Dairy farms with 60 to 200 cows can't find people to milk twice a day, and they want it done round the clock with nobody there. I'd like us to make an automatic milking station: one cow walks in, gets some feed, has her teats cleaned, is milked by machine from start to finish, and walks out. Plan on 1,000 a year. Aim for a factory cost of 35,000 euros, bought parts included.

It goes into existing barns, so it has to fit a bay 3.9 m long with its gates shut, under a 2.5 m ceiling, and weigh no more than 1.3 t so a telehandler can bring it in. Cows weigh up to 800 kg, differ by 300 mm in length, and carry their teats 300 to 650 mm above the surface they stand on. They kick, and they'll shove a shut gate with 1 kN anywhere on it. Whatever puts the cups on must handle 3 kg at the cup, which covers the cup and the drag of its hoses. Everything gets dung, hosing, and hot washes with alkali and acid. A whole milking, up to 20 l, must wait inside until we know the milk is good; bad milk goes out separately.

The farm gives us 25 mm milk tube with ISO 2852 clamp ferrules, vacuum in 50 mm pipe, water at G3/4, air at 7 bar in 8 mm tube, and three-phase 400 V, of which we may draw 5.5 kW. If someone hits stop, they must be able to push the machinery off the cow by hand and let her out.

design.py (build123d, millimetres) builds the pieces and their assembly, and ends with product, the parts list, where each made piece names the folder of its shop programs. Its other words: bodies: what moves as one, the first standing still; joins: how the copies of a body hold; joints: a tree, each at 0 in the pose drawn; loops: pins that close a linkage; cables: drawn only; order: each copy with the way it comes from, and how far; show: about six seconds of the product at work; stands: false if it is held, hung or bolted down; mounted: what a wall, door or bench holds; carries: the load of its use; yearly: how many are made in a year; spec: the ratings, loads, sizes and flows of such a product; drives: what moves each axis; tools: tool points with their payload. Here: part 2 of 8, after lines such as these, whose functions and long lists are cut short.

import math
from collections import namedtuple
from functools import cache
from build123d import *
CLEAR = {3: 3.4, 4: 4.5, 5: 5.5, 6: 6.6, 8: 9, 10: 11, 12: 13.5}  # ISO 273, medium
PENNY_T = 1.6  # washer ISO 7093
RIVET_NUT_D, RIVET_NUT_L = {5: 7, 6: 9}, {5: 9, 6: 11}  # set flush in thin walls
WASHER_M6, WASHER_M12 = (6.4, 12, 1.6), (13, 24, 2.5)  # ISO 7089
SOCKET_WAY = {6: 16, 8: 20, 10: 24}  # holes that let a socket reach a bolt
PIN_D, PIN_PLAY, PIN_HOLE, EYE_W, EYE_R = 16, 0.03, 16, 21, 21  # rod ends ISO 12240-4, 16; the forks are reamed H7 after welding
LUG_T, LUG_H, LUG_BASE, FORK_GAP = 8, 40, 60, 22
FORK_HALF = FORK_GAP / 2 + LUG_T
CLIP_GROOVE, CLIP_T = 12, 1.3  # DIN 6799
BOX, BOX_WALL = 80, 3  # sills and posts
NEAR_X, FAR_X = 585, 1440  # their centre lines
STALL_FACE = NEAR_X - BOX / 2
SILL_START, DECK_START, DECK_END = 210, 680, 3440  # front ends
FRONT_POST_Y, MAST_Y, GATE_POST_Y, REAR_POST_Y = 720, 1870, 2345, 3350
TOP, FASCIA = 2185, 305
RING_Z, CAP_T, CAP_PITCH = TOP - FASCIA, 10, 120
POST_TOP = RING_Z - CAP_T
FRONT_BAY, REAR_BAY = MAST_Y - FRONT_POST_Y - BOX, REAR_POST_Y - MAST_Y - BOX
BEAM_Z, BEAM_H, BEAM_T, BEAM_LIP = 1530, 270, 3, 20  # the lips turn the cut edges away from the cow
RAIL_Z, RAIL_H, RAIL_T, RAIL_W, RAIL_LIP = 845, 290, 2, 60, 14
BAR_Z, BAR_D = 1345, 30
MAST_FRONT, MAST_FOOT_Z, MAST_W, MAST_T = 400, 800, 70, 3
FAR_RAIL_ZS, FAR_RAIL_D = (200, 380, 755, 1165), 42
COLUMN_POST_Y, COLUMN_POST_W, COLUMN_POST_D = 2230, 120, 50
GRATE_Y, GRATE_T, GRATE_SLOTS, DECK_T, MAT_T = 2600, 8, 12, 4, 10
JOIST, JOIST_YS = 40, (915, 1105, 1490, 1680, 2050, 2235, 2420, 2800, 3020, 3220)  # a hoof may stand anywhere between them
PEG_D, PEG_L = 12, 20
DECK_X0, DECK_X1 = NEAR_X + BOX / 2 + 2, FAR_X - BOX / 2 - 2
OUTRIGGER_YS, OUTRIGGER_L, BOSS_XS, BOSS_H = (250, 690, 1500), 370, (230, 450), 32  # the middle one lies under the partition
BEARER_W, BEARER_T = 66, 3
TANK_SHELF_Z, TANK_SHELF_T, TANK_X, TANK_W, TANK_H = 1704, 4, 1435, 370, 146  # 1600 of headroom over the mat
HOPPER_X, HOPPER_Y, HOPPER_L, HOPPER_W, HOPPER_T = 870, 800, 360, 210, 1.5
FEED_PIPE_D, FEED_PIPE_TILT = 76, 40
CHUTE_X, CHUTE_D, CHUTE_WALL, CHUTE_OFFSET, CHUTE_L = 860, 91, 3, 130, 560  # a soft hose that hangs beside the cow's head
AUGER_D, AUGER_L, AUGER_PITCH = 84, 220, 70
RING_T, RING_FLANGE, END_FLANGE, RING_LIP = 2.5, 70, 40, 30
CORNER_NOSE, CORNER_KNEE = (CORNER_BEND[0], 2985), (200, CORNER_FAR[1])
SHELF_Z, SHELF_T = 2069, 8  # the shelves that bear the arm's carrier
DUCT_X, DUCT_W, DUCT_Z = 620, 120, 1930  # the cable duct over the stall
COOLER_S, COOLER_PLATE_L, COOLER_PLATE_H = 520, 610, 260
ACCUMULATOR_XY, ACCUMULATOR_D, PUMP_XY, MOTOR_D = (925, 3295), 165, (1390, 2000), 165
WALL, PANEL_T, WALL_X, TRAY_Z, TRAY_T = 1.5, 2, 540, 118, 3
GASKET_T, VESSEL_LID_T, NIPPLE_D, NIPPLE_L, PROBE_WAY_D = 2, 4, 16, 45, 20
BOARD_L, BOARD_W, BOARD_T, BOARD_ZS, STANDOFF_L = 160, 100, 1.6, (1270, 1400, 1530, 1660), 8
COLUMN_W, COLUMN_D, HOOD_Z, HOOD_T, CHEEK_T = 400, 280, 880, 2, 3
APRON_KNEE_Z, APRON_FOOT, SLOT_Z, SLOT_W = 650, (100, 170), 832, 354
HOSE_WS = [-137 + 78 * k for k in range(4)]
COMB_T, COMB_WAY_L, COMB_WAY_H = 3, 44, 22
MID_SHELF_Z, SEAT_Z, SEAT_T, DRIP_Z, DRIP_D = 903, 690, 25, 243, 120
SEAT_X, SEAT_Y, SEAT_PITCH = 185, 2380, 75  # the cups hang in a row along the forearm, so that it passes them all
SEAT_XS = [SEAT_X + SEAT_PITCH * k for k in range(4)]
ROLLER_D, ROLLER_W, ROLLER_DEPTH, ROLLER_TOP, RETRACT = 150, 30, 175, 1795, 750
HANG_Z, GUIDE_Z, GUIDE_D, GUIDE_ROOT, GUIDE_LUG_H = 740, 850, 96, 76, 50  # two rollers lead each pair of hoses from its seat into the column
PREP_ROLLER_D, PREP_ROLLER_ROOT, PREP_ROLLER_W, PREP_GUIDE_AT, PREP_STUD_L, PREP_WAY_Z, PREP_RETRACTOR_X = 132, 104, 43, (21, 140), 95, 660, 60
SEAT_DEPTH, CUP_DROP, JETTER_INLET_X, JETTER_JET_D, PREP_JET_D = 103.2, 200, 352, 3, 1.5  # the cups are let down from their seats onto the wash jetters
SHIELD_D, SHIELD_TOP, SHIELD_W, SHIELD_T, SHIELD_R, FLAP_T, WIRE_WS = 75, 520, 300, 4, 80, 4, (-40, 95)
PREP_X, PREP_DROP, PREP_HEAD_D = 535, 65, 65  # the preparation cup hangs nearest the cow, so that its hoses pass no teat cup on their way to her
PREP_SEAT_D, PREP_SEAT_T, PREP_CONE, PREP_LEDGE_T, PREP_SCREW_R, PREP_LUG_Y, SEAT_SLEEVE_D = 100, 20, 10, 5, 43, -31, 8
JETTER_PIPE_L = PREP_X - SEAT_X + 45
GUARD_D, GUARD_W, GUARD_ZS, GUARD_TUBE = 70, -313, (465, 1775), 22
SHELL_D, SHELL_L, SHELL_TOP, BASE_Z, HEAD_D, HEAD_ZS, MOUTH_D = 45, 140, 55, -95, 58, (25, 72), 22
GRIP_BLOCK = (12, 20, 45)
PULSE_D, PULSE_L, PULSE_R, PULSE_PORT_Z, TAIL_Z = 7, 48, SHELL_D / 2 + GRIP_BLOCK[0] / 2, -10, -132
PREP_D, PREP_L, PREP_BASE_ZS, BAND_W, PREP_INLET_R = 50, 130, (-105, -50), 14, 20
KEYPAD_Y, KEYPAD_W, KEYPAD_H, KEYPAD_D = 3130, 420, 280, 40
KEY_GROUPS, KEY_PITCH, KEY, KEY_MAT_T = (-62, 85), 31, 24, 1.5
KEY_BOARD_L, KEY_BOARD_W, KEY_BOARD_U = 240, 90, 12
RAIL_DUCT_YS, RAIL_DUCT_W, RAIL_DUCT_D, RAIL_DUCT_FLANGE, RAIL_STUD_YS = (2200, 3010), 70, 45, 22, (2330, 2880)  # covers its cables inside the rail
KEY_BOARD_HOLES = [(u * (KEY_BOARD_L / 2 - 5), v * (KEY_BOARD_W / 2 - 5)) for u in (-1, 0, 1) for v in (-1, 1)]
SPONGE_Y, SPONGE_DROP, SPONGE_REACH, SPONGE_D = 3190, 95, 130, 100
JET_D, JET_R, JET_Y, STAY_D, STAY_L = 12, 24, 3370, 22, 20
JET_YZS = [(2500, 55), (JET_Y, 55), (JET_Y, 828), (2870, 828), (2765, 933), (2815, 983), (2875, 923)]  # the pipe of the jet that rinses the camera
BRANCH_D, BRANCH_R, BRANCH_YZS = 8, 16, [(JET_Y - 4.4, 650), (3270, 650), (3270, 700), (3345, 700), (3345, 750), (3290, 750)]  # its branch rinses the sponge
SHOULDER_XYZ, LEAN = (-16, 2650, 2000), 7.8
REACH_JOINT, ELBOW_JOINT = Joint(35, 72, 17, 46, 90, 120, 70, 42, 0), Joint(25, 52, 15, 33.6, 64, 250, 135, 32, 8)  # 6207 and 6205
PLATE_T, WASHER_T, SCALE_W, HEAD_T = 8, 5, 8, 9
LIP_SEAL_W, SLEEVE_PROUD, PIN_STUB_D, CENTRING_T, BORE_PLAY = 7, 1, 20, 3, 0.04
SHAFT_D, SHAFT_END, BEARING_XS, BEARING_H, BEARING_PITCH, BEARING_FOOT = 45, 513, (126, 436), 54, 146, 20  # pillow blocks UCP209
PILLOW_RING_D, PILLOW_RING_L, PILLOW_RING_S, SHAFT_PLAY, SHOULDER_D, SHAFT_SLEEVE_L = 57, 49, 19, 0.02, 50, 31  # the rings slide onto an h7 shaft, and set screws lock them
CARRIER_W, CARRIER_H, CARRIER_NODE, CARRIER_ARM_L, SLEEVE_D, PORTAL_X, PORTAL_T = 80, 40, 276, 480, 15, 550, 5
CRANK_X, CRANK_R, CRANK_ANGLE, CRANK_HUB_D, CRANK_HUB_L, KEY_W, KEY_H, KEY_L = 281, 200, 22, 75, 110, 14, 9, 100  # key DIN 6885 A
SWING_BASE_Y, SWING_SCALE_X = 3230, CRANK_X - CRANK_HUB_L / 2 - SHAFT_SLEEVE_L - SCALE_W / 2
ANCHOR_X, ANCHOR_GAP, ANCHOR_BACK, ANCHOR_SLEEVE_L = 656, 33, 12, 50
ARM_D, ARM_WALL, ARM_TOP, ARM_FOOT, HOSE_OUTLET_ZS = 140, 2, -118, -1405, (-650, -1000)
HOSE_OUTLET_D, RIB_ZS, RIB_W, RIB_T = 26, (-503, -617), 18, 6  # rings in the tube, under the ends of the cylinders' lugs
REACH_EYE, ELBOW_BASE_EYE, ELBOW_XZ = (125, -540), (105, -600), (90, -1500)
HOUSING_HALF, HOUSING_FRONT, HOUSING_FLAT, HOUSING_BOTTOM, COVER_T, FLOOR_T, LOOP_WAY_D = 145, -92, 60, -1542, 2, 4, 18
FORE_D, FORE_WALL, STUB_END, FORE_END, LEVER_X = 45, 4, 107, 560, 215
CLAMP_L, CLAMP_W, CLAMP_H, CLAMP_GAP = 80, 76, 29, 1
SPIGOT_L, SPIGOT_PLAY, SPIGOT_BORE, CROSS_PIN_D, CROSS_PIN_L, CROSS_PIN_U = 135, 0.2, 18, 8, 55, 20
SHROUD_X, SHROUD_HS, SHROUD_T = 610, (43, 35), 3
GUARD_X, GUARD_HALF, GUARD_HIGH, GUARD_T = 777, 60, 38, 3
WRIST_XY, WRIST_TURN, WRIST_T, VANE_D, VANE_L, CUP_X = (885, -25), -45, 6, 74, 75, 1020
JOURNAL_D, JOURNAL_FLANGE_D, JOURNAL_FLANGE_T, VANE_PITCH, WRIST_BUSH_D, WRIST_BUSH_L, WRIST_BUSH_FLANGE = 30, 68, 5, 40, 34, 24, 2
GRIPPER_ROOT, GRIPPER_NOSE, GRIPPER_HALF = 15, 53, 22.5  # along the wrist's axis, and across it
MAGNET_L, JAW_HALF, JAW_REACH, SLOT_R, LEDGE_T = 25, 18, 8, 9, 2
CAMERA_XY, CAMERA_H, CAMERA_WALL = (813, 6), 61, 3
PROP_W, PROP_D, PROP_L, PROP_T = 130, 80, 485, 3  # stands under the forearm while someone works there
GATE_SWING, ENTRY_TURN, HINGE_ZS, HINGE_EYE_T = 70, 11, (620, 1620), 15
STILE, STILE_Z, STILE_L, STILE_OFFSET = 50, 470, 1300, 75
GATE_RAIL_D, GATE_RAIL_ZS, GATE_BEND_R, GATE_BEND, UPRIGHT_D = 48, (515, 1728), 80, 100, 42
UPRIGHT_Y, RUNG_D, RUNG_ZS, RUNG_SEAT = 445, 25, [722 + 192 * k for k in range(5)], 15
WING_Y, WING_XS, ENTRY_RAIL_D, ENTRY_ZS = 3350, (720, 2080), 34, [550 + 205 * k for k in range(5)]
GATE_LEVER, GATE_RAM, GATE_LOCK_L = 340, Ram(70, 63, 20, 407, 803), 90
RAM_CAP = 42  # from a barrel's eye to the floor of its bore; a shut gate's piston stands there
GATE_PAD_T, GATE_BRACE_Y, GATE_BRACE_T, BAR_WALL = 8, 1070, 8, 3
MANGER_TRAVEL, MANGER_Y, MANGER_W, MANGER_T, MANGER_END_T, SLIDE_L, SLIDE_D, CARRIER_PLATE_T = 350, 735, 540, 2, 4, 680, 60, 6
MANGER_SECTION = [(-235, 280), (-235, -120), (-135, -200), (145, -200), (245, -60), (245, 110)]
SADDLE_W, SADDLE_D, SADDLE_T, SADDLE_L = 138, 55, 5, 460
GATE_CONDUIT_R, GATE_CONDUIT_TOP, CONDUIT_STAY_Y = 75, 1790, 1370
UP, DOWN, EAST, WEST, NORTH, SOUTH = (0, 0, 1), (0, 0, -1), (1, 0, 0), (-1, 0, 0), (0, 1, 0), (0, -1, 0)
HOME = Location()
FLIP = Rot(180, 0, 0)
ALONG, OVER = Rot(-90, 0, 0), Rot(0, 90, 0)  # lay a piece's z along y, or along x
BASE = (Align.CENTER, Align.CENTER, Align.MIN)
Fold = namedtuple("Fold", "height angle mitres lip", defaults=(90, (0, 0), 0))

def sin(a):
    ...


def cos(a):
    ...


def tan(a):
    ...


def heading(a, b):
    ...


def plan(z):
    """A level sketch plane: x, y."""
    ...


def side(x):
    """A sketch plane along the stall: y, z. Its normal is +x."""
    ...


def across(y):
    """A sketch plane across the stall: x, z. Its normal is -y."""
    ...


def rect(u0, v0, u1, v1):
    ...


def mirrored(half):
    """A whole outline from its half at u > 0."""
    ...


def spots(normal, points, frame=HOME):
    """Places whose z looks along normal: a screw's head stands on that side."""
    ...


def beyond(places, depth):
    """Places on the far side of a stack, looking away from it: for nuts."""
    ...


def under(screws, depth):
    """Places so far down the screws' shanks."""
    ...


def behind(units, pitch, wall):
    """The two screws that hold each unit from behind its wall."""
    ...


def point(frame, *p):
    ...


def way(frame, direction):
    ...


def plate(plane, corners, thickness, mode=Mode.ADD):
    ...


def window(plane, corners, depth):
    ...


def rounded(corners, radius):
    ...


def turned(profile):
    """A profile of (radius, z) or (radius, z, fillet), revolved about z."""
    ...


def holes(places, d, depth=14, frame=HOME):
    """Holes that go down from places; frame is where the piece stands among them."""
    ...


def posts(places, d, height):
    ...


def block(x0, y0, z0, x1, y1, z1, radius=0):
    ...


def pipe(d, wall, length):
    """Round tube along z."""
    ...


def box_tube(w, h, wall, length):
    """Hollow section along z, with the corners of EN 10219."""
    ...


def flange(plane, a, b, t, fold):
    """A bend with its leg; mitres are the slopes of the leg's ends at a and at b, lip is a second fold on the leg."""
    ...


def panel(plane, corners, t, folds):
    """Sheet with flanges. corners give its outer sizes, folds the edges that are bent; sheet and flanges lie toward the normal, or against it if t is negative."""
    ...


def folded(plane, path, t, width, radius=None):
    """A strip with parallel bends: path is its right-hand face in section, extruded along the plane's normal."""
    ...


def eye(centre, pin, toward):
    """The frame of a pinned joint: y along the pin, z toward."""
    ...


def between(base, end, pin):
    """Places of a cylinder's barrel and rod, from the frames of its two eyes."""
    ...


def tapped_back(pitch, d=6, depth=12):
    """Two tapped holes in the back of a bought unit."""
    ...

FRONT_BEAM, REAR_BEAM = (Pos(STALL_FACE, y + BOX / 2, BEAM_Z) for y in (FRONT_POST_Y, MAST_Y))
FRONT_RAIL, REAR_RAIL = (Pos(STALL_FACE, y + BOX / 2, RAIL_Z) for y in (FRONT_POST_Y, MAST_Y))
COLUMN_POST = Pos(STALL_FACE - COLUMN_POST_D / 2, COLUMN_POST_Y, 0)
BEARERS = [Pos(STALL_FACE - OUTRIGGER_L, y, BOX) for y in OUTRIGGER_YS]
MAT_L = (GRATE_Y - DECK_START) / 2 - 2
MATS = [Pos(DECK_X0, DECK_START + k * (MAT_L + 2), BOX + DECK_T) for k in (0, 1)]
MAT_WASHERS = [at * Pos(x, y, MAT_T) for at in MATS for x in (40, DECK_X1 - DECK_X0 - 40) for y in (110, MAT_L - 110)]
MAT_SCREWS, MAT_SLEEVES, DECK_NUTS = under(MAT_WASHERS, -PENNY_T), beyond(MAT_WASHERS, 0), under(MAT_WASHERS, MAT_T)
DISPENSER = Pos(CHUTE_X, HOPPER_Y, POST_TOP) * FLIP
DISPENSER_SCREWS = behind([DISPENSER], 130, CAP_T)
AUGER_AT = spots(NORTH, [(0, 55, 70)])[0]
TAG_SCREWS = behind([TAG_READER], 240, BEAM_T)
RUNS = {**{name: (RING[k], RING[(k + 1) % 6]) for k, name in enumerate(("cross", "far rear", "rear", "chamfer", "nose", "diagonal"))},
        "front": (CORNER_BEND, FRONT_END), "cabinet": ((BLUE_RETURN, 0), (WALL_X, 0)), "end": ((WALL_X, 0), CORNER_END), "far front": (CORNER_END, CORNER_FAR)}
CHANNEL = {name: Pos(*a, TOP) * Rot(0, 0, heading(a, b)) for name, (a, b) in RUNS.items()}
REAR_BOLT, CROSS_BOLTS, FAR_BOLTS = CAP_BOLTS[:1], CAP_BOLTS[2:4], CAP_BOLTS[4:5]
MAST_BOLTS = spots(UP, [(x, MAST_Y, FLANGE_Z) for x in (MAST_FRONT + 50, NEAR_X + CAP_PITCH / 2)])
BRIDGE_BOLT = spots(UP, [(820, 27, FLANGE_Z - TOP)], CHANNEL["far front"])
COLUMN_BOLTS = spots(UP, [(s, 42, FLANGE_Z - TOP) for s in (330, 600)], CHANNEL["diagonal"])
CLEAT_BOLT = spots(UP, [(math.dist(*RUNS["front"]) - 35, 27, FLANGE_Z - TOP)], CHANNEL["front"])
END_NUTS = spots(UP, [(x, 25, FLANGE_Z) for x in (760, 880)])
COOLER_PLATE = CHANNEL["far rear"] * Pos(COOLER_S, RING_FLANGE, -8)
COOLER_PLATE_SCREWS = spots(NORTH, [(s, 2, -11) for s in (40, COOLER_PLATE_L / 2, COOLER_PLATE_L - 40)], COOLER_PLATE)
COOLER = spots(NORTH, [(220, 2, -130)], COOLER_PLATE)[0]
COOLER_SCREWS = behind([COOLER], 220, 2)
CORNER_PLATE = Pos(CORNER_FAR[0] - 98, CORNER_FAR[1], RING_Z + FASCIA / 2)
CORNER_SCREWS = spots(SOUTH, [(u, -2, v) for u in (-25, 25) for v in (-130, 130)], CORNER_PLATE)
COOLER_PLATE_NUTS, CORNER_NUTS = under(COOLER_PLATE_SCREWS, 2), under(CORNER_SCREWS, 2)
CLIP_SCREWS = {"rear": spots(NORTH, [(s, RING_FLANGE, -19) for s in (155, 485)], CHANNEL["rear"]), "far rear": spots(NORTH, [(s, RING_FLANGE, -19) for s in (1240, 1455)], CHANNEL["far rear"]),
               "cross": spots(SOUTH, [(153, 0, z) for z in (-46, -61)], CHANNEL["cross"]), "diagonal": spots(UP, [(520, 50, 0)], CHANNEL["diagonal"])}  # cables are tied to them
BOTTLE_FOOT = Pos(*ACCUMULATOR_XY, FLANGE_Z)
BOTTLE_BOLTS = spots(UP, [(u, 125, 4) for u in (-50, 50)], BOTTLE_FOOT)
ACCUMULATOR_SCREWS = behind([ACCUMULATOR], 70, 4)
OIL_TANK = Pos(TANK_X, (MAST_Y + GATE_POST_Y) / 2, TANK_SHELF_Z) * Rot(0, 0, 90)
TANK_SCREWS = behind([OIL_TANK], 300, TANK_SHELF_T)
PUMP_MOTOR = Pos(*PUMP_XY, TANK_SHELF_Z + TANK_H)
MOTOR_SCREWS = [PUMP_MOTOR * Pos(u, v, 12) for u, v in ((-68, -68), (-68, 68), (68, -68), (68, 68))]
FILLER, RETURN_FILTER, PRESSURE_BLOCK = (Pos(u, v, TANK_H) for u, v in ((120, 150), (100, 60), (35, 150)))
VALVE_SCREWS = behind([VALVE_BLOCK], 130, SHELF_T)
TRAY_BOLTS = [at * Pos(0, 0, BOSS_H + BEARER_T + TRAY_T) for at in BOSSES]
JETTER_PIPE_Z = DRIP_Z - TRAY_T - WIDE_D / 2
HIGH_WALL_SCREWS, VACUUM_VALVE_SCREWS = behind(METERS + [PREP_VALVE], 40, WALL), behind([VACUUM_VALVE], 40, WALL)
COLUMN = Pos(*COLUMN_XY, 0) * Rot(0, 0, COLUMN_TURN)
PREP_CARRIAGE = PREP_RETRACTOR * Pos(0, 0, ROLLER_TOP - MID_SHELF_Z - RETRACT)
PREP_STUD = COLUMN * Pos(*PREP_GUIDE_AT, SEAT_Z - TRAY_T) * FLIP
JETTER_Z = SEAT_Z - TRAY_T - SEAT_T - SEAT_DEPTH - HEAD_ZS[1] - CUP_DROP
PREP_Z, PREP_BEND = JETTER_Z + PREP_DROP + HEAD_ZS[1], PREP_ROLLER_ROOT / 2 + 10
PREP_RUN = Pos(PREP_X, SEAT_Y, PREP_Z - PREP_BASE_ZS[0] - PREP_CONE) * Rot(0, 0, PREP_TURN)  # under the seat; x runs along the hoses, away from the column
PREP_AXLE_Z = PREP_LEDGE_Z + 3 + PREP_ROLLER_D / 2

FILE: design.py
PREP_SEAT_SCREWS = spots(DOWN, [(s * PREP_SCREW_R, 0, 0) for s in (-1, 1)], PREP_RUN)
PREP_PINS = [PREP_CARRIAGE * spots(WEST, [(-25, 0, 0)])[0], PREP_STUD * Pos(0, 0, PREP_STUD_L), *spots(NORTH, [(-PREP_BEND, PREP_LUG_Y, PREP_AXLE_Z)], PREP_RUN)]
PREP_ROLLERS = under(PREP_PINS, -1)
GUIDE_R = GUIDE_ROOT / 2 + 7.5  # the milk hose bends on three diameters
HOSE_FEET = [point(COLUMN, w + 5, ROLLER_DEPTH + 70, 0) for w in HOSE_WS]
HOSE_RUNS = [(Pos(foot) * Rot(0, 0, heading(tuple(foot), (x, SEAT_Y))), math.dist((foot.X, foot.Y), (x, SEAT_Y))) for foot, x in zip(HOSE_FEET, SEAT_XS)]  # from the column to each seat, and how far
GUIDE_PINS = [at for frame, run in HOSE_RUNS for at in spots(NORTH, [(GUIDE_R, -11, GUIDE_Z), (run - GUIDE_R, -11, HANG_Z)], frame)]
GUIDE_LUGS = [at for frame, run in HOSE_RUNS for at in (frame * Pos(GUIDE_R, -11 - LUG_T / 2, GUIDE_Z) * FLIP, frame * Pos(run - GUIDE_R, -11 - LUG_T / 2, HANG_Z))]
GUIDE_ROLLERS = under(GUIDE_PINS, -1)
BACK_SCREWS = [at for s, normal in ((-1, WEST), (1, EAST)) for at in spots(normal, [(s * COLUMN_W / 2, COLUMN_D - 14, z) for z in (1000, 1780)], COLUMN)]
SEAT_BAR = Pos(sum(SEAT_XS) / 4, SEAT_Y, SEAT_Z - TRAY_T)
SEAT_SCREWS = [SEAT_BAR * Pos(s * SEAT_PITCH, 25, TRAY_T) for s in (-1, 1)]
SEATS = [Pos(x, SEAT_Y, SEAT_Z) for x in SEAT_XS]
COLUMN_WAY = COLUMN * Pos(165, 115, RING_Z)
POST_FACE_X = STALL_FACE - COLUMN_POST_D
STAY_BOLTS = spots(WEST, [(POST_FACE_X - TRAY_T, COLUMN_POST_Y + v, SEAT_Z - 28) for v in (-25, 25)])
SHIELD_WASHERS = spots(UP, [(w, 185, DRIP_Z + SHIELD_T) for w in (-20, 120)], COLUMN)
SHIELD_SCREWS = [at * Pos(0, 0, PENNY_T) for at in SHIELD_WASHERS]
FLAP_WASHERS = spots(SOUTH, [(w, DRIP_D - FLAP_T, 222) for w in (-135, 0, 135)], COLUMN)
FLAP_BOLTS = under(FLAP_WASHERS, -PENNY_T)
COMB = COLUMN * Pos(0, 14, SLOT_Z + 15)
COMB_WAYS = spots(SOUTH, [(w, -COMB_T, 0) for w in HOSE_WS], COMB)
STAY_NUTS, ROOF_NUTS, DRIP_NUTS = under(STAY_BOLTS, TRAY_T), under(COLUMN_BOLTS, RING_T), under(SHIELD_WASHERS, SHIELD_T) + under(FLAP_WASHERS, FLAP_T)
RINSE_NOZZLES = spots(UP, [(x - 20, SEAT_Y - 55, DRIP_Z) for x in (*SEAT_XS, PREP_X)])
JETTERS = [Pos(x, SEAT_Y, JETTER_Z) for x in (*SEAT_XS, PREP_X)]
JETTER_PIPE = Pos((SEAT_X + PREP_X - JETTER_PIPE_L) / 2, SEAT_Y, JETTER_PIPE_Z) * OVER
JETTER_CAPS = [JETTER_PIPE * FLIP, JETTER_PIPE * Pos(0, 0, JETTER_PIPE_L)]
JETTER_NIPPLES = under(JETTERS, NIPPLE_L + 6) + spots(SOUTH, [(JETTER_INLET_X, SEAT_Y - 8.3, JETTER_PIPE_Z)])
GUARD_SWITCH = spots(WEST, [(-COLUMN_W / 2, GUARD_D, 1826)], COLUMN)[0]
SWITCH_SCREWS = behind([GUARD_SWITCH], 24, HOOD_T)
MOUTH_DOWN = Rot(0, 0, -90) * FLIP  # side block toward the tail
STORED_CUPS = [at * Pos(0, 0, -TRAY_T - SEAT_T - SEAT_DEPTH) * MOUTH_DOWN for at in SEATS]
PREP_CUP = Pos(PREP_X, SEAT_Y, PREP_Z) * MOUTH_DOWN
PREP_INLET = PREP_CUP * Pos(PREP_INLET_R, 0, PREP_BASE_ZS[0] - PULSE_L / 2)
PREP_BANDS = [PREP_CUP * Pos(0, 0, z) for z in (HEAD_ZS[0] - BAND_W - 1, PREP_BASE_ZS[1] + 5)]

KEYPAD = spots(WEST, [(STALL_FACE - KEYPAD_D, KEYPAD_Y, RAIL_Z + RAIL_H / 2)])[0]
KEYPAD_SCREWS = [KEYPAD * Pos(u, v, 0) for u in (-165, 195) for v in (-125, 125)]
RAIL_SIDE_NUTS = beyond(KEYPAD_SCREWS, KEYPAD_D + RAIL_T)
KEYPAD_BUTTONS, KEYPAD_BLANK = [KEYPAD * Pos(-162, v, 1) for v in (80, 12, -18, -48, -78)], KEYPAD * Pos(-162, 42, 1)
KEYPAD_NUTS = beyond(KEYPAD_BUTTONS + [KEYPAD_BLANK], 1 + WALL)
KEYPAD_BACK = KEYPAD * Pos(0, 0, -KEYPAD_D)
KEYPAD_GLANDS = [KEYPAD_BACK * Pos(150, v, 0) * FLIP for v in (15, -15)]
RAIL_DUCT = Pos(STALL_FACE + RAIL_T, 0, RAIL_Z + RAIL_H / 2)
RAIL_WAY = spots(EAST, [(0, COLUMN_POST_Y, 0)], RAIL_DUCT)[0]
DUCT_NUTS = spots(EAST, [(WALL, y, s * (RAIL_DUCT_W + RAIL_DUCT_FLANGE) / 2) for y in RAIL_STUD_YS for s in (-1, 1)], RAIL_DUCT)
DUCT_STUDS = under(DUCT_NUTS, WALL + RAIL_T)
KEYS = [(u + a * KEY_PITCH / 2, b * KEY_PITCH / 2) for u in KEY_GROUPS for a in (-1, 1) for b in (-1, 1)]
KEY_BOARD = KEYPAD * Pos(KEY_BOARD_U, 0, -STANDOFF_L - BOARD_T)
KEY_STANDOFFS = [KEYPAD * Pos(KEY_BOARD_U + u, v, 0) * FLIP for u, v in KEY_BOARD_HOLES]
KEY_SCREWS = [at * Pos(0, 0, STANDOFF_L + BOARD_T) for at in KEY_STANDOFFS]
SPONGE_ARM = Pos(STALL_FACE, SPONGE_Y, RAIL_Z)
SPONGE_SCREWS = spots(DOWN, [(40, v, -3) for v in (-11, 11)], SPONGE_ARM)
JET_PATH, BRANCH_PATH = ([(STALL_FACE - STAY_L - JET_D / 2, y, z) for y, z in path] for path in (JET_YZS, BRANCH_YZS))
JET_STAYS = spots(WEST, [(STALL_FACE, y, z) for y, z in ((JET_Y, 250), (JET_Y, 770), (JET_YZS[3][0] - 60, JET_YZS[3][1] + 60), (JET_YZS[0][0] + 100, JET_YZS[0][1]))])
JET_NOZZLE, SPONGE_NOZZLE = (Plane(path[-1], z_dir=Vector(path[-1]) - Vector(path[-2])).location for path in (JET_PATH, BRANCH_PATH))
BACK_NUTS, SPONGE_NUTS = under(BACK_SCREWS, HOOD_T), under(SPONGE_SCREWS, 3)

# Arm
CRADLE = Pos(*SHOULDER_XYZ)
ARM = CRADLE * Rot(0, LEAN, 0)
ELBOW = ARM * Pos(ELBOW_XZ[0], 0, ELBOW_XZ[1])
FORE = Pos(ELBOW.position)
WRIST = FORE * Pos(*WRIST_XY, 0) * Rot(0, 0, WRIST_TURN)
ARM_UP, ARM_DOWN, ARM_IN, ARM_OUT = (way(ARM, d) for d in (UP, DOWN, EAST, WEST))
CUPS = [FORE * Pos(CUP_X, 0, 0)] + STORED_CUPS[1:]

CARRIER_Z = SHELF_Z - SHOULDER_XYZ[2]
PORTAL = Pos(PORTAL_X, SHOULDER_XYZ[1], BEAM_Z + BEAM_H)
PORTAL_BOLTS = [PORTAL * Pos(45, v, PORTAL_T) for v in (-160, 160)]
CARRIER_ARMS = [CRADLE * Pos(CARRIER_NODE, 0, CARRIER_Z + CARRIER_H / 2) * Rot(s * 90, 0, 0) * Rot(0, -45, 0) for s in (1, -1)]
CARRIER_BOLTS = [Pos(point(at, 0, 0, CARRIER_ARM_L - s)) * Pos(0, 0, CARRIER_H / 2) for at in CARRIER_ARMS for s in (25, 75)]
PILLOWS = [CRADLE * Pos(x, 0, 0) for x in BEARING_XS]
PILLOW_WASHERS = [at * s for at in PILLOWS for s in spots(DOWN, [(0, v * BEARING_PITCH / 2, BEARING_H - BEARING_FOOT) for v in (-1, 1)])]
PILLOW_BOLTS = under(PILLOW_WASHERS, -WASHER_M12[2])
PILLOW_RINGS = [at * turn * OVER for at, turn in zip(PILLOWS, (HOME, Rot(0, 0, 180)))]
RING_SCREW_SPOTS = [at for normal in (NORTH, SOUTH) for at in spots(normal, [Vector(normal) * ((SHAFT_D - SHAFT_PLAY) / 2 + 6) + Vector(0, 0, 24)])]
RING_SCREWS = [ring * at for ring in PILLOW_RINGS for at in RING_SCREW_SPOTS]
SHAFT_SLEEVES = [CRADLE * Pos(SWING_SCALE_X + x, 0, 0) * OVER for x in (-SCALE_W / 2 - SHAFT_SLEEVE_L, SCALE_W / 2)]
CRANK = CRADLE * Pos(CRANK_X, 0, 0) * Rot(CRANK_ANGLE, 0, 0)
CRANK_HUB = CRADLE * Pos(CRANK_X, 0, 0) * OVER * Rot(0, 0, 180)
CRANK_SET_SCREW = [CRADLE * Pos(CRANK_X + CRANK_HUB_L / 2 - 6, 0, 0) * ALONG * Pos(0, 0, SHAFT_D / 2 + 16)]
ANCHOR_SCREWS = spots(EAST, [(SHAFT_END + ANCHOR_BACK, v, 0) for v in (-11, 11)], CRADLE)
ANCHOR_HALF = ANCHOR_GAP + PLATE_T

SWING_BASE = eye((CRANK.position.X, SWING_BASE_Y, SHELF_Z - SHELF_T - LUG_H), EAST, DOWN)
SWING_END = eye(point(CRANK, 0, 0, -CRANK_R), EAST, DOWN)
REACH_BASE, REACH_END = CRADLE * Pos(ANCHOR_X, 0, 0), ARM * Pos(REACH_EYE[0], 0, REACH_EYE[1])
ELBOW_BASE, ELBOW_END = ARM * Pos(ELBOW_BASE_EYE[0], 0, ELBOW_BASE_EYE[1]), FORE * Pos(LEVER_X, 0, LUG_H + math.sqrt(FORE_D ** 2 - FORK_GAP ** 2) / 2)
SWING_CYLINDER, REACH_CYLINDER, ELBOW_CYLINDER = between(SWING_BASE, SWING_END, EAST), between(REACH_BASE, REACH_END, NORTH), between(ELBOW_BASE, ELBOW_END, NORTH)


def along(frame, *ys):
    return [frame * Pos(0, y, 0) * ALONG for y in ys]


def flange_holes(j):
    """The three screws of a pin's flange, on its face."""
    return [Rot(0, 0, 120 * k - 90) * Pos(j.collar / 2 + 8.5, 0, 0) for k in range(3)]


def stack(frame, j):
    """Places of what sits on a joint's pin. Its flange is screwed to the cheek that bears the sensor's head, so the air gap is set by turned lengths alone;
    its sleeve slides in the other cheek, so the fork's width needn't be exact."""
    half, outer, pin = j.hub_l / 2 - j.seal, j.gap + PLATE_T, frame * Rot(0, 0, 180)
    pin_flange = along(pin, -outer - WASHER_T)[0]
    return {"bearings": along(frame, -half, half - j.width), "spacer": along(pin, half)[0], "tube": along(frame, j.width - half)[0], "scale": along(frame, j.hub_l / 2 - SCALE_W)[0],
            "rings": along(frame, j.width + 10 - half, half - j.width - 10 - CENTRING_T), "seals": [frame * turn * Pos(0, half + 0.5, 0) * ALONG for turn in (FLIP, HOME)],
            "pin": along(pin, -outer)[0], "flange": pin_flange, "screws": [pin_flange * at * FLIP for at in flange_holes(j)],
            "washer": along(pin, outer + SLEEVE_PROUD)[0], "bolt": along(pin, outer + SLEEVE_PROUD + WASHER_T)}


REACH_STACK, ELBOW_STACK = stack(ARM, REACH_JOINT), stack(ELBOW, ELBOW_JOINT)
READ_HEADS = [spots(DOWN, [(SWING_SCALE_X, 0, BEARING_H)], CRADLE)[0], spots(SOUTH, [(0, REACH_JOINT.gap, -50)], ARM)[0], spots(SOUTH, [(0, ELBOW_JOINT.gap, 38)], ELBOW)[0]]
HEAD_SCREWS = [behind([at], 24, wall) for at, wall in zip(READ_HEADS, (CARRIER_Z - BEARING_H, PLATE_T, PLATE_T))]
COVER_SCREW_Z = HOUSING_BOTTOM + 28
COVER_SCREWS = [spots(normal, [(x, y, COVER_SCREW_Z)], ARM)[0] for normal, x, y in ((WEST, HOUSING_FRONT, 0), (SOUTH, 28, -HOUSING_HALF), (NORTH, 28, HOUSING_HALF))]
SENSOR_COVER = spots(NORTH, [(0, HOUSING_HALF - COVER_T, 0)], ELBOW)[0]
SENSOR_COVER_SCREW = [SENSOR_COVER * Pos(27, 50, 30)]
CLAMPS = [FORE * Pos(x, 0, 0) * turn for x in (STUB_END + 0.5, FORE_END + 0.5) for turn in (HOME, FLIP)]
CLAMP_BOLT_Y = CLAMP_W / 2 - 7.5
CLAMP_SCREWS = [at * Pos(u, CLAMP_BOLT_Y, 14) for at in CLAMPS for u in (-22, 22)]
SPIGOTS = [at * OVER * Pos(0, 0, -SPIGOT_L / 2) for at in CLAMPS[::2]]
CROSS_PINS = [at * Pos(s * CROSS_PIN_U, 0, CROSS_PIN_L / 2) for at in CLAMPS[::2] for s in (-1, 1)]
ARM_RIBS = [ARM * Pos(0, 0, z) for z in RIB_ZS]
SHROUDS = [FORE * Pos(SHROUD_X, 0, 0) * Rot(s * 90, 0, 0) for s in (1, -1)]
SHROUD_SCREWS = [at * Pos(u, 0, FORE_D / 2 + SHROUD_T) for at in SHROUDS for u in (30, 125)]
VANE = spots(WEST, [(0, 0, 0)], WRIST)[0]
VANE_HOLES = [Pos(u * VANE_PITCH / 2, v * VANE_PITCH / 2, 0) * FLIP for u in (-1, 1) for v in (-1, 1)]
VANE_SCREWS = under([VANE * at for at in VANE_HOLES], -WRIST_T - JOURNAL_FLANGE_T)
JOURNAL, WRIST_BUSH = spots(EAST, [(WRIST_T, 0, 0), (GRIPPER_ROOT, 0, 0)], WRIST)
SHAFT_SEAT_X = (GRIPPER_ROOT + WRIST_BUSH_L + GRIPPER_NOSE) / 2
GRIPPER_SET_SCREW = [WRIST * Pos(SHAFT_SEAT_X, 0, 5 + 12)]
MAGNET_X = CUP_X - SHELL_D / 2 - GRIP_BLOCK[0]
GRIP_HALF = GRIP_BLOCK[2] / 2
MAGNET = FORE * Pos(MAGNET_X, 0, 0)
MAGNET_SCREWS = spots(SOUTH, [(-MAGNET_L / 2, -JAW_HALF, z) for z in (-12, 12)], MAGNET)
LEDGE_SCREWS = spots(DOWN, [(-MAGNET_L - 17, v, -GRIP_HALF - LEDGE_T) for v in (-9, 9)], MAGNET)
MAGNET_LEAD = spots(DOWN, [(-MAGNET_L - 3, 0, -GRIP_HALF - LEDGE_T)], MAGNET)[0]
TOOL_DECK_Z = GUARD_HIGH + GUARD_T
CAMERA = FORE * Pos(*CAMERA_XY, TOOL_DECK_Z) * Rot(0, 0, 90)
CAMERA_SCREWS = behind([CAMERA], 50, GUARD_T)
CAMERA_HOOD = FORE * Pos(*CAMERA_XY, TOOL_DECK_Z)
HOOD_SCREWS = [CAMERA_HOOD * Pos(0, v, CAMERA_H + CAMERA_WALL) for v in (-25, 25)]
HOOD_BASE, HOOD_ROOF = (-34, -52, 74, 52), (-30, -44, 30, 44)
PANE = CAMERA_HOOD * Plane(((HOOD_BASE[2] + HOOD_ROOF[2]) / 2, 0, (CAMERA_H + CAMERA_WALL) / 2), x_dir=NORTH, z_dir=(CAMERA_H + CAMERA_WALL, 0, HOOD_BASE[2] - HOOD_ROOF[2])).location
TEAT_NOZZLES = spots(UP, [(905, 22, TOOL_DECK_Z), (932, 43, TOOL_DECK_Z)], FORE)
HOSE_OUTLETS = spots(NORTH, [(0, ARM_D / 2, z) for z in HOSE_OUTLET_ZS], ARM)
LOOP_HOLES = [(-62, 30), (-40, 5), (0, -20), (5, -60), (-15, 60)]
LOOP_WAYS = spots(UP, [(x, y, HOUSING_BOTTOM + FLOOR_T) for x, y in LOOP_HOLES], ARM)
ARM_PROP = Pos(STALL_FACE, 1550, BEAM_Z - 190)  # where it is kept
PROP_BOLTS = spots(WEST, [(-PROP_T, 0, z) for z in (275, 375)], ARM_PROP)
PROP_NUTS = under(PROP_BOLTS, PROP_T)

# Gates
EXIT = Pos(FAR_X, MAST_Y - BOX / 2 - LUG_H, 0)
ENTRY = Pos(FAR_X, GATE_POST_Y + BOX / 2 + LUG_H, 0) * Rot(0, 0, ENTRY_TURN)
EXIT_HINGES = [eye(point(EXIT, 0, 0, z), UP, SOUTH) for z in HINGE_ZS]
ENTRY_HINGES = [eye(point(ENTRY, 0, 0, z), UP, NORTH) for z in HINGE_ZS]
HINGE_EYES = [EXIT * Pos(0, 0, z - FORK_GAP / 2) * Rot(0, 0, 180) for z in HINGE_ZS] + [ENTRY * Pos(0, 0, z - FORK_GAP / 2) for z in HINGE_ZS]
BUSH_FLANGE = FORK_GAP - HINGE_EYE_T - 1
EYE_OFF = LUG_H + math.sqrt(GATE_RAIL_D ** 2 - FORK_GAP ** 2) / 2
GATE_ENDS = [frame * eye((-EYE_OFF, s * GATE_LEVER, GATE_RAIL_ZS[1]), UP, WEST) for frame, s in ((EXIT, -1), (ENTRY, 1))]
GATE_BASE_X, GATE_SHUT = STALL_FACE + BEAM_T + GATE_PAD_T + LUG_H, GATE_RAM.rod_l + RAM_CAP
GATE_BASES = [eye((GATE_BASE_X, end.Y + s * math.sqrt(GATE_SHUT ** 2 - (end.X - GATE_BASE_X) ** 2), end.Z), DOWN, EAST) for end, s in zip((at.position for at in GATE_ENDS), (1, -1))]
GATE_PADS = [Pos(STALL_FACE + BEAM_T, at.position.Y, BEAM_Z + BEAM_H / 2) for at in GATE_BASES]
GATE_CYLINDERS = [between(base, end, UP) for base, end in zip(GATE_BASES, GATE_ENDS)]
STILE_FACE = STILE_OFFSET + STILE / 2

EXIT_START_Y = EXIT.position.Y - STILE_FACE
GATE_CORNER_Y = UPRIGHT_Y - UPRIGHT_D / 2 - 2 - GATE_BEND_R * tan(GATE_BEND / 2)
FRONT_LEG = (UPRIGHT_Y - GATE_CORNER_Y) / sin(GATE_BEND - 90)

END_UPRIGHT_X = FAR_X - FRONT_LEG * cos(GATE_BEND - 90)
GATE_PATH = [(0, EXIT_START_Y - GATE_CORNER_Y, 0), (0, 0, 0), (-(FRONT_LEG + 45) * cos(GATE_BEND - 90), (FRONT_LEG + 45) * sin(GATE_BEND - 90), 0)]
CORNER_UPRIGHT, END_UPRIGHT = Pos(FAR_X, UPRIGHT_Y, 0), Pos(END_UPRIGHT_X, UPRIGHT_Y, 0) * Rot(0, 0, 180 - GATE_BEND)
LEAF_L = (WING_Y - STILE / 2 - ENTRY.position.Y) / cos(ENTRY_TURN) - STILE_FACE
WING_X = point(ENTRY, 0, STILE_FACE + LEAF_L, 0).X
STILES = [EXIT * Pos(0, -STILE_OFFSET, STILE_Z), ENTRY * Pos(0, STILE_OFFSET, STILE_Z)] + [Pos(x, WING_Y, STILE_Z) for x in (WING_X, *WING_XS)]
STILE_PLUGS = [at * Pos(0, 0, STILE_L) for at in STILES]
RAIL_PLUGS = [Pos(FAR_X, GATE_CORNER_Y, z) * Plane(GATE_PATH[-1], z_dir=GATE_PATH[-1]).location for z in GATE_RAIL_ZS]

SLIDE_PLATE = spots(WEST, [(FAR_X - RUNG_D / 2, MANGER_Y + MANGER_TRAVEL / 2, (RUNG_ZS[0] + RUNG_ZS[1]) / 2)])[0]
MANGER_SLIDE = SLIDE_PLATE * Pos(0, 0, CARRIER_PLATE_T)
SLIDE_SCREWS = [s for v in (-35, 35) for s in behind([MANGER_SLIDE * Pos(0, v, 0)], SLIDE_L - 50, CARRIER_PLATE_T)]
MANGER_CARRIAGE = MANGER_SLIDE * Pos(MANGER_TRAVEL / 2, 0, SLIDE_D)
SADDLE = Pos(point(MANGER_CARRIAGE, 0, 0, 15))
MANGER = SADDLE * Pos(-SADDLE_T, 0, 0)
MANGER_HOLES = [Pos(u, v, 15) for u in (-70, 70) for v in (-40, 40)]
MANGER_LIP = MANGER * Pos(MANGER_END_T - MANGER_W, MANGER_SECTION[-1][0] - MANGER_T - RUNG_D / 2, MANGER_SECTION[-1][1]) * OVER
MANGER_SCREWS = [MANGER_CARRIAGE * at * Pos(0, 0, SADDLE_T + MANGER_END_T) for at in MANGER_HOLES]
GATE_CONDUIT_X, SLIDE_END_Y, SLIDE_Z = FAR_X - STILE / 2 - BAR_D / 2, SLIDE_PLATE.position.Y + SLIDE_L / 2, SLIDE_PLATE.position.Z
GATE_CONDUIT_PATH = [(GATE_CONDUIT_X, y, z) for y, z in ((STILES[0].position.Y, GATE_CONDUIT_TOP), (STILES[0].position.Y, SLIDE_Z), (SLIDE_END_Y + 30, SLIDE_Z))]
CONDUIT_STAY = Pos(GATE_CONDUIT_X, CONDUIT_STAY_Y, SLIDE_Z)
CONDUIT_ENDS = spots(UP, GATE_CONDUIT_PATH[:1]) + spots(SOUTH, GATE_CONDUIT_PATH[-1:])


# Pinned joints

def make_lug():
    with BuildPart() as p:
        plate(across(LUG_T / 2), mirrored([(LUG_BASE / 2, -LUG_H), (18, 20, 16)]), LUG_T)
        holes(spots(NORTH, [(0, LUG_T / 2, 0)]), PIN_HOLE)
    return p.part


def headed_pin(half):
    r, groove = (PIN_D - PIN_PLAY) / 2, -2 * half - 0.3
    turned([(0, 4), (10.5, 4), (11.5, 3), (11.5, 0), (r, 0), (r, groove), (CLIP_GROOVE / 2, groove), (CLIP_GROOVE / 2, groove - CLIP_T - 0.05),
            (r, groove - CLIP_T - 0.05), (r, groove - 4), (r - 1, groove - 5), (0, groove - 5)])


def make_clevis_pin():
    with BuildPart() as p:
        headed_pin(FORK_HALF)
    return p.part


# Stall

def make_near_sill():
    with BuildPart() as p:
        box_tube(BOX, BOX, BOX_WALL, DECK_END - SILL_START)
        holes(spots(WEST, [(-BOX / 2, 0, DECK_END - SILL_START - 110)]), 14)  # vent and drain
    return p.part


def make_far_sill():
    with BuildPart() as p:
        box_tube(BOX, BOX, BOX_WALL, DECK_END - DECK_START)
    return p.part


def make_cross_sill():
    with BuildPart() as p:
        box_tube(BOX, BOX, BOX_WALL, FAR_X - NEAR_X - BOX)
        holes(spots(EAST, [(BOX / 2, 0, 100)]), 6)  # vent and drain
    return p.part


def make_joist():
    with BuildPart() as p:
        box_tube(JOIST, JOIST, BOX_WALL, FAR_X - NEAR_X - BOX)
        holes(spots(EAST, [(JOIST / 2, 0, 100)]), 6)  # vent and drain
    return p.part


def make_peg():
    """Keeps the grate and the cabinet's cover in their places."""
    with BuildPart() as p:
        posts([HOME], PEG_D, PEG_L)
    return p.part


def make_outrigger():
    with BuildPart() as p:
        box_tube(BOX, BOX, BOX_WALL, OUTRIGGER_L)
    return p.part


def make_boss():
    with BuildPart() as p:
        turned([(4, 0), (14, 0), (14, BOSS_H - 1), (13, BOSS_H), (4, BOSS_H)])
    return p.part


def make_bearer():
    """Runs under the tray as far as the cabinets' wall, which stands on its end."""
    half, high = BEARER_W / 2, BOSS_H + BEARER_T
    with BuildPart() as p:
        folded(side(0), [(half, 0), (half, high), (-half, high), (-half, 0)], BEARER_T, OUTRIGGER_L - 2)
        holes(TRAY_BOLTS[:2], CLEAR[8], frame=BEARERS[0])
    return p.part


def make_post():
    with BuildPart() as p:
        box_tube(BOX, BOX, BOX_WALL, POST_TOP - BOX)
        holes(spots(EAST, [(BOX / 2, 0, 30)]), 6)  # vent and drain
    return p.part


def make_post_cap():
    with BuildPart() as p:
        plate(plan(0), rounded(rect(-80, -46, 80, 46), 8), CAP_T)
        holes(spots(UP, [(s * CAP_PITCH / 2, 0, CAP_T) for s in (-1, 1)]), 10)
    return p.part


def make_mast_cap():
    with BuildPart() as p:
        plate(plan(0), rounded(rect(MAST_FRONT - NEAR_X - 8, -40, 80, 46), 8), CAP_T)
        holes(MAST_BOLTS, 10, frame=Pos(NEAR_X, MAST_Y, POST_TOP))
    return p.part


def make_mast_cheek():
    """The mast is a post with a tapered box in front of it, under the cross member."""
    reach = MAST_FRONT - STALL_FACE
    with BuildPart() as p:
        plate(across(MAST_T), [(0, 0), (0, POST_TOP - MAST_FOOT_Z), (reach, POST_TOP - MAST_FOOT_Z), (reach, BEAM_Z - MAST_FOOT_Z, 2 * MAST_T), (-6, 0)], MAST_T)
        holes(spots(NORTH, [(-85, MAST_T, BEAM_Z + 25 - MAST_FOOT_Z)]), 10)  # vent
    return p.part


def make_mast_face():
    reach = MAST_FRONT - STALL_FACE
    with BuildPart() as p:
        folded(across(MAST_W / 2), [(-6, 0), (reach, BEAM_Z - MAST_FOOT_Z), (reach, POST_TOP - MAST_FOOT_Z)], MAST_T, MAST_W, 2 * MAST_T)
    return p.part


def stall_channel(length, height, width, t, lip):
    panel(side(0), rect(0, 0, length, height), t, {k: Fold(width, lip=lip) for k in (0, 2)})


def make_front_beam():
    with BuildPart() as p:
        stall_channel(FRONT_BAY, BEAM_H, BOX, BEAM_T, BEAM_LIP)
        holes(TAG_SCREWS, CLEAR[6], frame=FRONT_BEAM)
        holes(PROP_NUTS, RIVET_NUT_D[6], frame=FRONT_BEAM)
    return p.part


def make_rear_beam():
    with BuildPart() as p:
        stall_channel(REAR_BAY, BEAM_H, BOX, BEAM_T, BEAM_LIP)
        holes(PORTAL_BOLTS, CLEAR[8], frame=REAR_BEAM)
    return p.part


def make_front_rail():
    with BuildPart() as p:
        stall_channel(FRONT_BAY, RAIL_H, RAIL_W, RAIL_T, RAIL_LIP)
        holes(under(HIGH_WALL_SCREWS, WALL_X - STALL_FACE - RAIL_T), 14, frame=FRONT_RAIL)  # the key reaches the cabinet's screws
    return p.part


def make_rear_rail():
    with BuildPart() as p:
        stall_channel(REAR_BAY, RAIL_H, RAIL_W, RAIL_T, RAIL_LIP)
        holes(KEYPAD_SCREWS, CLEAR[5], KEYPAD_D + 5, REAR_RAIL)
        holes(SPONGE_NUTS, RIVET_NUT_D[5], frame=REAR_RAIL)
        holes(beyond(KEYPAD_GLANDS, 0), 22, frame=REAR_RAIL)
        holes([RAIL_WAY], HOSE_OUTLET_D, frame=REAR_RAIL)
        holes(DUCT_NUTS, 6, frame=REAR_RAIL)
    return p.part


def make_rail_duct():
    half, edge, deep = RAIL_DUCT_W / 2, RAIL_DUCT_W / 2 + RAIL_DUCT_FLANGE, RAIL_DUCT_D - WALL
    with BuildPart() as p:
        folded(across(RAIL_DUCT_YS[1]), [(0, edge), (0, half - WALL), (deep, half - WALL), (deep, WALL - half), (0, WALL - half), (0, -edge)], WALL, RAIL_DUCT_YS[1] - RAIL_DUCT_YS[0])
        holes(DUCT_NUTS, CLEAR[6], frame=RAIL_DUCT)
    return p.part


def make_front_bar():
    with BuildPart() as p:
        pipe(BAR_D, 2, FRONT_BAY)
    return p.part


def make_rear_bar():
    with BuildPart() as p:
        pipe(BAR_D, 2, REAR_BAY)
    return p.part


def make_kerb():
    with BuildPart() as p:
        box_tube(40, 25, 2, REAR_BAY)
    return p.part


def make_far_rail():
    with BuildPart() as p:
        pipe(FAR_RAIL_D, 2, GATE_POST_Y - MAST_Y - BOX)
    return p.part


def make_column_post():
    with BuildPart() as p:
        box_tube(COLUMN_POST_D, COLUMN_POST_W, BOX_WALL, BEAM_Z + BEAM_H)
        holes(STAY_NUTS, RIVET_NUT_D[6], frame=COLUMN_POST)
        holes([RAIL_WAY], HOSE_OUTLET_D, frame=COLUMN_POST)  # the keypad's cables come down inside it
    return p.part


def make_anchor_tab():
    with BuildPart() as p:
        plate(plan(0), [(0, -40), (70, -30, 12), (70, 30, 12), (0, 40)], 8)
        holes([Pos(42, 0, 8)], 14)  # M12 floor anchor
    return p.part


def make_deck_plate():
    with BuildPart() as p:
        plate(plan(0), rect(0, 0, DECK_X1 - DECK_X0, GRATE_Y - DECK_START - 2), DECK_T)
        holes(DECK_NUTS, RIVET_NUT_D[6], frame=Pos(DECK_X0, DECK_START, BOX))
    return p.part


def make_deck_mat():
    with BuildPart() as p:
        plate(plan(0), rounded(rect(0, 0, DECK_X1 - DECK_X0, MAT_L), 10), MAT_T)
        holes(MAT_WASHERS[:4], 9.6, frame=MATS[0])  # grips the sleeves
    return p.part


def make_dung_grate():
    width, length = DECK_X1 - DECK_X0, DECK_END - GRATE_Y
    with BuildPart() as p:
        with BuildSketch():
            RectangleRounded(width, length, 10)
            with GridLocations(60, length / 2 - 40, GRATE_SLOTS, 2):
                SlotOverall(length / 2 - 80, 25, rotation=90, mode=Mode.SUBTRACT)
        extrude(amount=GRATE_T)
    return p.part


def make_tank_shelf():
    """Its flanges stand up, so the cow meets only round bends."""
    with BuildPart() as p:
        panel(plan(TANK_SHELF_Z - TANK_SHELF_T), rect(TANK_X - TANK_W / 2 - 12, MAST_Y + BOX / 2, TANK_X + TANK_W / 2 + 5, GATE_POST_Y - BOX / 2), TANK_SHELF_T, {0: 50, 2: 50, 3: 50})
        holes(TANK_SCREWS, CLEAR[6])
    return p.part


def make_feed_bridge():
    """Caps the front post, bears the hopper and reaches under the far fascia."""
    y0, y1, tip = HOPPER_Y - HOPPER_W / 2 - 22, HOPPER_Y + HOPPER_W / 2 + 8, BRIDGE_BOLT[0].position
    with BuildPart() as p:
        plate(plan(POST_TOP), [(STALL_FACE, y0), (HOPPER_X + HOPPER_L / 2 + 10, y0), (tip.X + 18, tip.Y - 30, 10), (tip.X + 18, tip.Y + 30, 10),
                               (HOPPER_X + HOPPER_L / 2 + 10, y1), (HOPPER_X - HOPPER_L / 2 - 10, y1), (STALL_FACE, FRONT_POST_Y + 48)], CAP_T)
        holes(BRIDGE_BOLT, 10)
        holes(DISPENSER_SCREWS, CLEAR[6])
        holes(beyond([DISPENSER], CAP_T), 90)
    return p.part


def make_hopper_wall():
    with BuildPart() as p:
        folded(plan(0), [(HOPPER_T - HOPPER_L / 2, -HOPPER_W / 2), (HOPPER_L / 2, -HOPPER_W / 2), (HOPPER_L / 2, HOPPER_W / 2)], HOPPER_T, FASCIA)
    return p.part


def make_feed_pipe():
    with BuildPart() as p:
        pipe(FEED_PIPE_D, 1.5, 180)
    return p.part


def make_feed_chute():
    with BuildPart() as p:
        pipe(CHUTE_D, CHUTE_WALL, CHUTE_L)
    return p.part


def make_hose_clip():
    with BuildPart() as p:
        pipe(CHUTE_D + 1.2, 0.8, 12)
        block(CHUTE_D / 2, -11, 0, CHUTE_D / 2 + 11, 11, 12, 2)  # worm
    return p.part


def make_feed_dispenser():
    with BuildPart() as p:
        block(-80, -60, 0, 80, 60, 20, 10)
        posts(spots(SOUTH, [(0, 70, 70)]), 110, CHUTE_OFFSET + 125)
        posts(spots(NORTH, [(0, 70, 70)]), 70, 110)
        posts([Pos(0, -CHUTE_OFFSET, 70)], CHUTE_D - 2 * CHUTE_WALL + 0.6, 120)
        holes([Pos(0, -CHUTE_OFFSET, 190)], 62, 100)
        holes([FLIP], 85, 50)
        holes([AUGER_AT], AUGER_D + 6, AUGER_L + 10)
        holes([AUGER_AT * Pos(0, 0, 12)], 20.1, AUGER_L + 28)
        tapped_back(130)
    return p.part


def make_feed_auger():
    with BuildPart() as p:
        with BuildLine() as path:
            Helix(AUGER_PITCH, 3 * AUGER_PITCH, 25, center=(0, 0, -AUGER_L))
        with BuildSketch(Plane.XZ) as flight:
            with Locations((8, -AUGER_L)):
                Rectangle(AUGER_D / 2 - 8, 3, align=(Align.MIN, Align.CENTER))
        sweep(flight.sketch, path.line, is_frenet=True)
        posts([Pos(0, 0, -AUGER_L - 15.9)], 20, AUGER_L + 27.8)
    return p.part


def make_tag_reader():
    with BuildPart() as p:
        block(-160, -90, 0, 160, 90, 30, 20)
        tapped_back(240)
    return p.part


# Overhead frame

def mitre(first, second):
    return tan((heading(*RUNS[second]) - heading(*RUNS[first])) % 360 / 2)


def fascia(run, start, end, top=RING_FLANGE, bottom=RING_FLANGE, lip=0, laps=(0, 0)):
    """A channel of the overhead frame; start and end are the slopes of its mitres, laps let it reach the round edge of a channel that it butts against."""
    corners = rect(2 * RING_T * start - laps[0], -FASCIA, math.dist(*RUNS[run]) - 2 * RING_T * end + laps[1], 0)
    panel(across(0), corners, -RING_T, {0: Fold(bottom, mitres=(start, end)), 2: Fold(top, mitres=(end, start), lip=lip)})


def bolt_holes(run, bolts, d):
    """Holes in a channel's foot, and over them the ways for a socket in its top flange"""
    holes(bolts, CLEAR[d], frame=CHANNEL[run])
    holes([Pos(at.position.X, at.position.Y, TOP) for at in bolts], SOCKET_WAY[d], RING_T + 1, CHANNEL[run])


def make_cross_member():
    duct = DUCT_X - CORNER_KNEE[0]
    with BuildPart() as p:
        fascia("cross", mitre("diagonal", "cross"), mitre("cross", "far rear"))
        bolt_holes("cross", CROSS_BOLTS + MAST_BOLTS, 10)
        holes(CORNER_NUTS + CLIP_SCREWS["cross"], RIVET_NUT_D[5], frame=CHANNEL["cross"])
        window(across(RING_T), rounded(rect(duct - 55, DUCT_Z - TOP + 3, duct + 55, DUCT_Z - TOP + 70), 6), RING_T)
    return p.part


def make_far_rear_fascia():
    with BuildPart() as p:
        fascia("far rear", mitre("cross", "far rear"), mitre("far rear", "rear"), bottom=85, lip=RING_LIP)
        bolt_holes("far rear", FAR_BOLTS, 10)
        holes(COOLER_PLATE_NUTS + CLIP_SCREWS["far rear"], RIVET_NUT_D[5], frame=CHANNEL["far rear"])
    return p.part


def make_rear_fascia():
    with BuildPart() as p:
        fascia("rear", mitre("far rear", "rear"), mitre("rear", "chamfer"), lip=RING_LIP)
        bolt_holes("rear", REAR_BOLT, 10)
        bolt_holes("rear", BOTTLE_BOLTS, 8)
        holes(CLIP_SCREWS["rear"], RIVET_NUT_D[5], frame=CHANNEL["rear"])
    return p.part


def make_chamfer_fascia():
    with BuildPart() as p:
        fascia("chamfer", mitre("rear", "chamfer"), mitre("chamfer", "nose"))
    return p.part


def make_nose_fascia():
    with BuildPart() as p:
        fascia("nose", mitre("chamfer", "nose"), mitre("nose", "diagonal"), bottom=24)  # narrow below, so that the arm swings out
    return p.part


def make_diagonal_member():
    with BuildPart() as p:
        fascia("diagonal", mitre("nose", "diagonal"), mitre("diagonal", "cross"))
        bolt_holes("diagonal", COLUMN_BOLTS, 6)
        holes(CLIP_SCREWS["diagonal"], RIVET_NUT_D[5], frame=CHANNEL["diagonal"])
    return p.part


def make_front_fascia():
    with BuildPart() as p:
        fascia("front", 1 / tan(heading(*RUNS["diagonal"]) - heading(*RUNS["front"])), 0, 45, 45, laps=(1.1, 0))
        bolt_holes("front", CLEAT_BOLT, 6)
    return p.part


def make_cabinet_fascia():
    with BuildPart() as p:
        fascia("cabinet", 0, 0, END_FLANGE, END_FLANGE)
    return p.part


def make_end_fascia():
    with BuildPart() as p:
        fascia("end", 0, mitre("end", "far front"), END_FLANGE, END_FLANGE)
        bolt_holes("end", END_NUTS, 6)
    return p.part


def make_far_front_fascia():
    with BuildPart() as p:
        fascia("far front", mitre("end", "far front"), 1 / tan(heading(*RUNS["far front"])), 50, 50, RING_LIP, (0, 0.65))
        bolt_holes("far front", BRIDGE_BOLT, 10)
    return p.part


def make_cable_duct():
    with BuildPart() as p:
        panel(plan(0), rect(-DUCT_W / 2, RING_T, DUCT_W / 2, CORNER_KNEE[1]), PANEL_T, {1: 35, 3: 35})
    return p.part


def web(run, s):
    """The point s along a channel, on the inner face of its web."""
    return tuple(point(CHANNEL[run], s, RING_T, 0))[:2]


def make_rear_shelf():
    chamfer_l = math.dist(*RUNS["chamfer"])
    with BuildPart() as p:
        plate(plan(SHELF_Z - SHELF_T), [web("rear", 820), web("rear", 1015), web("chamfer", 15), web("chamfer", chamfer_l - 15), web("nose", 15), web("nose", 110),
                                        (-60, 2875, 30), (50, 2960, 30), (190, 3170, 60), (490, 3190, 30)], SHELF_T)
        holes(CARRIER_BOLTS[2:], 8, 60)
        holes(VALVE_SCREWS, CLEAR[6])
    return p.part


def make_front_shelf():
    with BuildPart() as p:
        plate(plan(SHELF_Z - SHELF_T), [web("nose", 530), web("nose", 570), web("diagonal", 15), web("diagonal", 330), (70, 2330, 30), (-50, 2440, 30)], SHELF_T)
        holes(CARRIER_BOLTS[:2], 8, 60)
    return p.part


def make_corner_plate():
    with BuildPart() as p:
        plate(across(0), rounded(rect(-38, -145, 38, 145), 4), 2)
        holes(CORNER_SCREWS, CLEAR[5], frame=CORNER_PLATE)
    return p.part


def make_cooler_plate():
    with BuildPart() as p:
        plate(across(2), rounded(rect(0, -COOLER_PLATE_H, COOLER_PLATE_L, 0), 4), 2)
        holes(COOLER_PLATE_SCREWS, CLEAR[5], frame=COOLER_PLATE)
        holes(COOLER_SCREWS, CLEAR[6], frame=COOLER_PLATE)
        holes([COOLER], 140, frame=COOLER_PLATE)  # air way
    return p.part


def make_oil_cooler():
    with BuildPart() as p:
        block(-135, -85, 0, 135, 85, 40, 6)
        holes([Pos(0, 0, 40)], 150, 40)
        posts([HOME], 55, 36)
        with PolarLocations(0, 3):
            Box(154, 8, 6, align=BASE)
        tapped_back(220)
    return p.part


def make_bottle_bracket():
    with BuildPart() as p:
        plate(plan(0), [(-90, -70), (70, -70, 15), (70, 145, 8), (-70, 145, 8), (-90, 85)], 4)
        flange(plan(0), (-90, 85), (-90, -70), 4, Fold(FASCIA - 8, mitres=(0, 0.35)))
        holes(BOTTLE_BOLTS, CLEAR[8], frame=BOTTLE_FOOT)
        holes(ACCUMULATOR_SCREWS, CLEAR[6], frame=BOTTLE_FOOT)
        holes([Pos(0, 0, 4)], 30)
    return p.part


def make_accumulator():
    r = ACCUMULATOR_D / 2
    with BuildPart() as p:
        turned([(0, 0), (48, 0), (48, 20), (r, 20, 30), (r, 325, 66), (13, 325), (13, 348), (0, 348)])
        tapped_back(70)
    return p.part


def make_oil_tank():
    with BuildPart() as p:
        block(-TANK_W / 2, -TANK_W / 2, 0, TANK_W / 2, TANK_W / 2, TANK_H, 15)
        posts([FILLER, PRESSURE_BLOCK], 55, 60)
        posts([RETURN_FILTER], 80, 110)
        holes(MOTOR_SCREWS, 8, 26, OIL_TANK)
        tapped_back(300)
    return p.part


def make_pump_motor():
    r = MOTOR_D / 2
    with BuildPart() as p:
        block(-80, -80, 0, 80, 80, 12, 10)
        turned([(0, 12), (55, 12), (60, 110), (r, 114), (r, 126), (r - 12, 130), (r - 12, 320), (r, 320), (r, 420, 38), (30, 420), (30, 417), (0, 417)])
        holes(MOTOR_SCREWS, CLEAR[8], frame=PUMP_MOTOR)
        with Locations((0, 0, 135)), PolarLocations(0, 9):
            Box(2 * r - 4, 4, 180, align=BASE)
        block(-r - 35, -42, 160, -r + 15, 42, 250, 6)  # terminal box
        with Locations((0, 0, 410)), PolarLocations(49, 20):
            Box(28, 5, 10, align=BASE, mode=Mode.SUBTRACT)  # the fan's grille
    return p.part
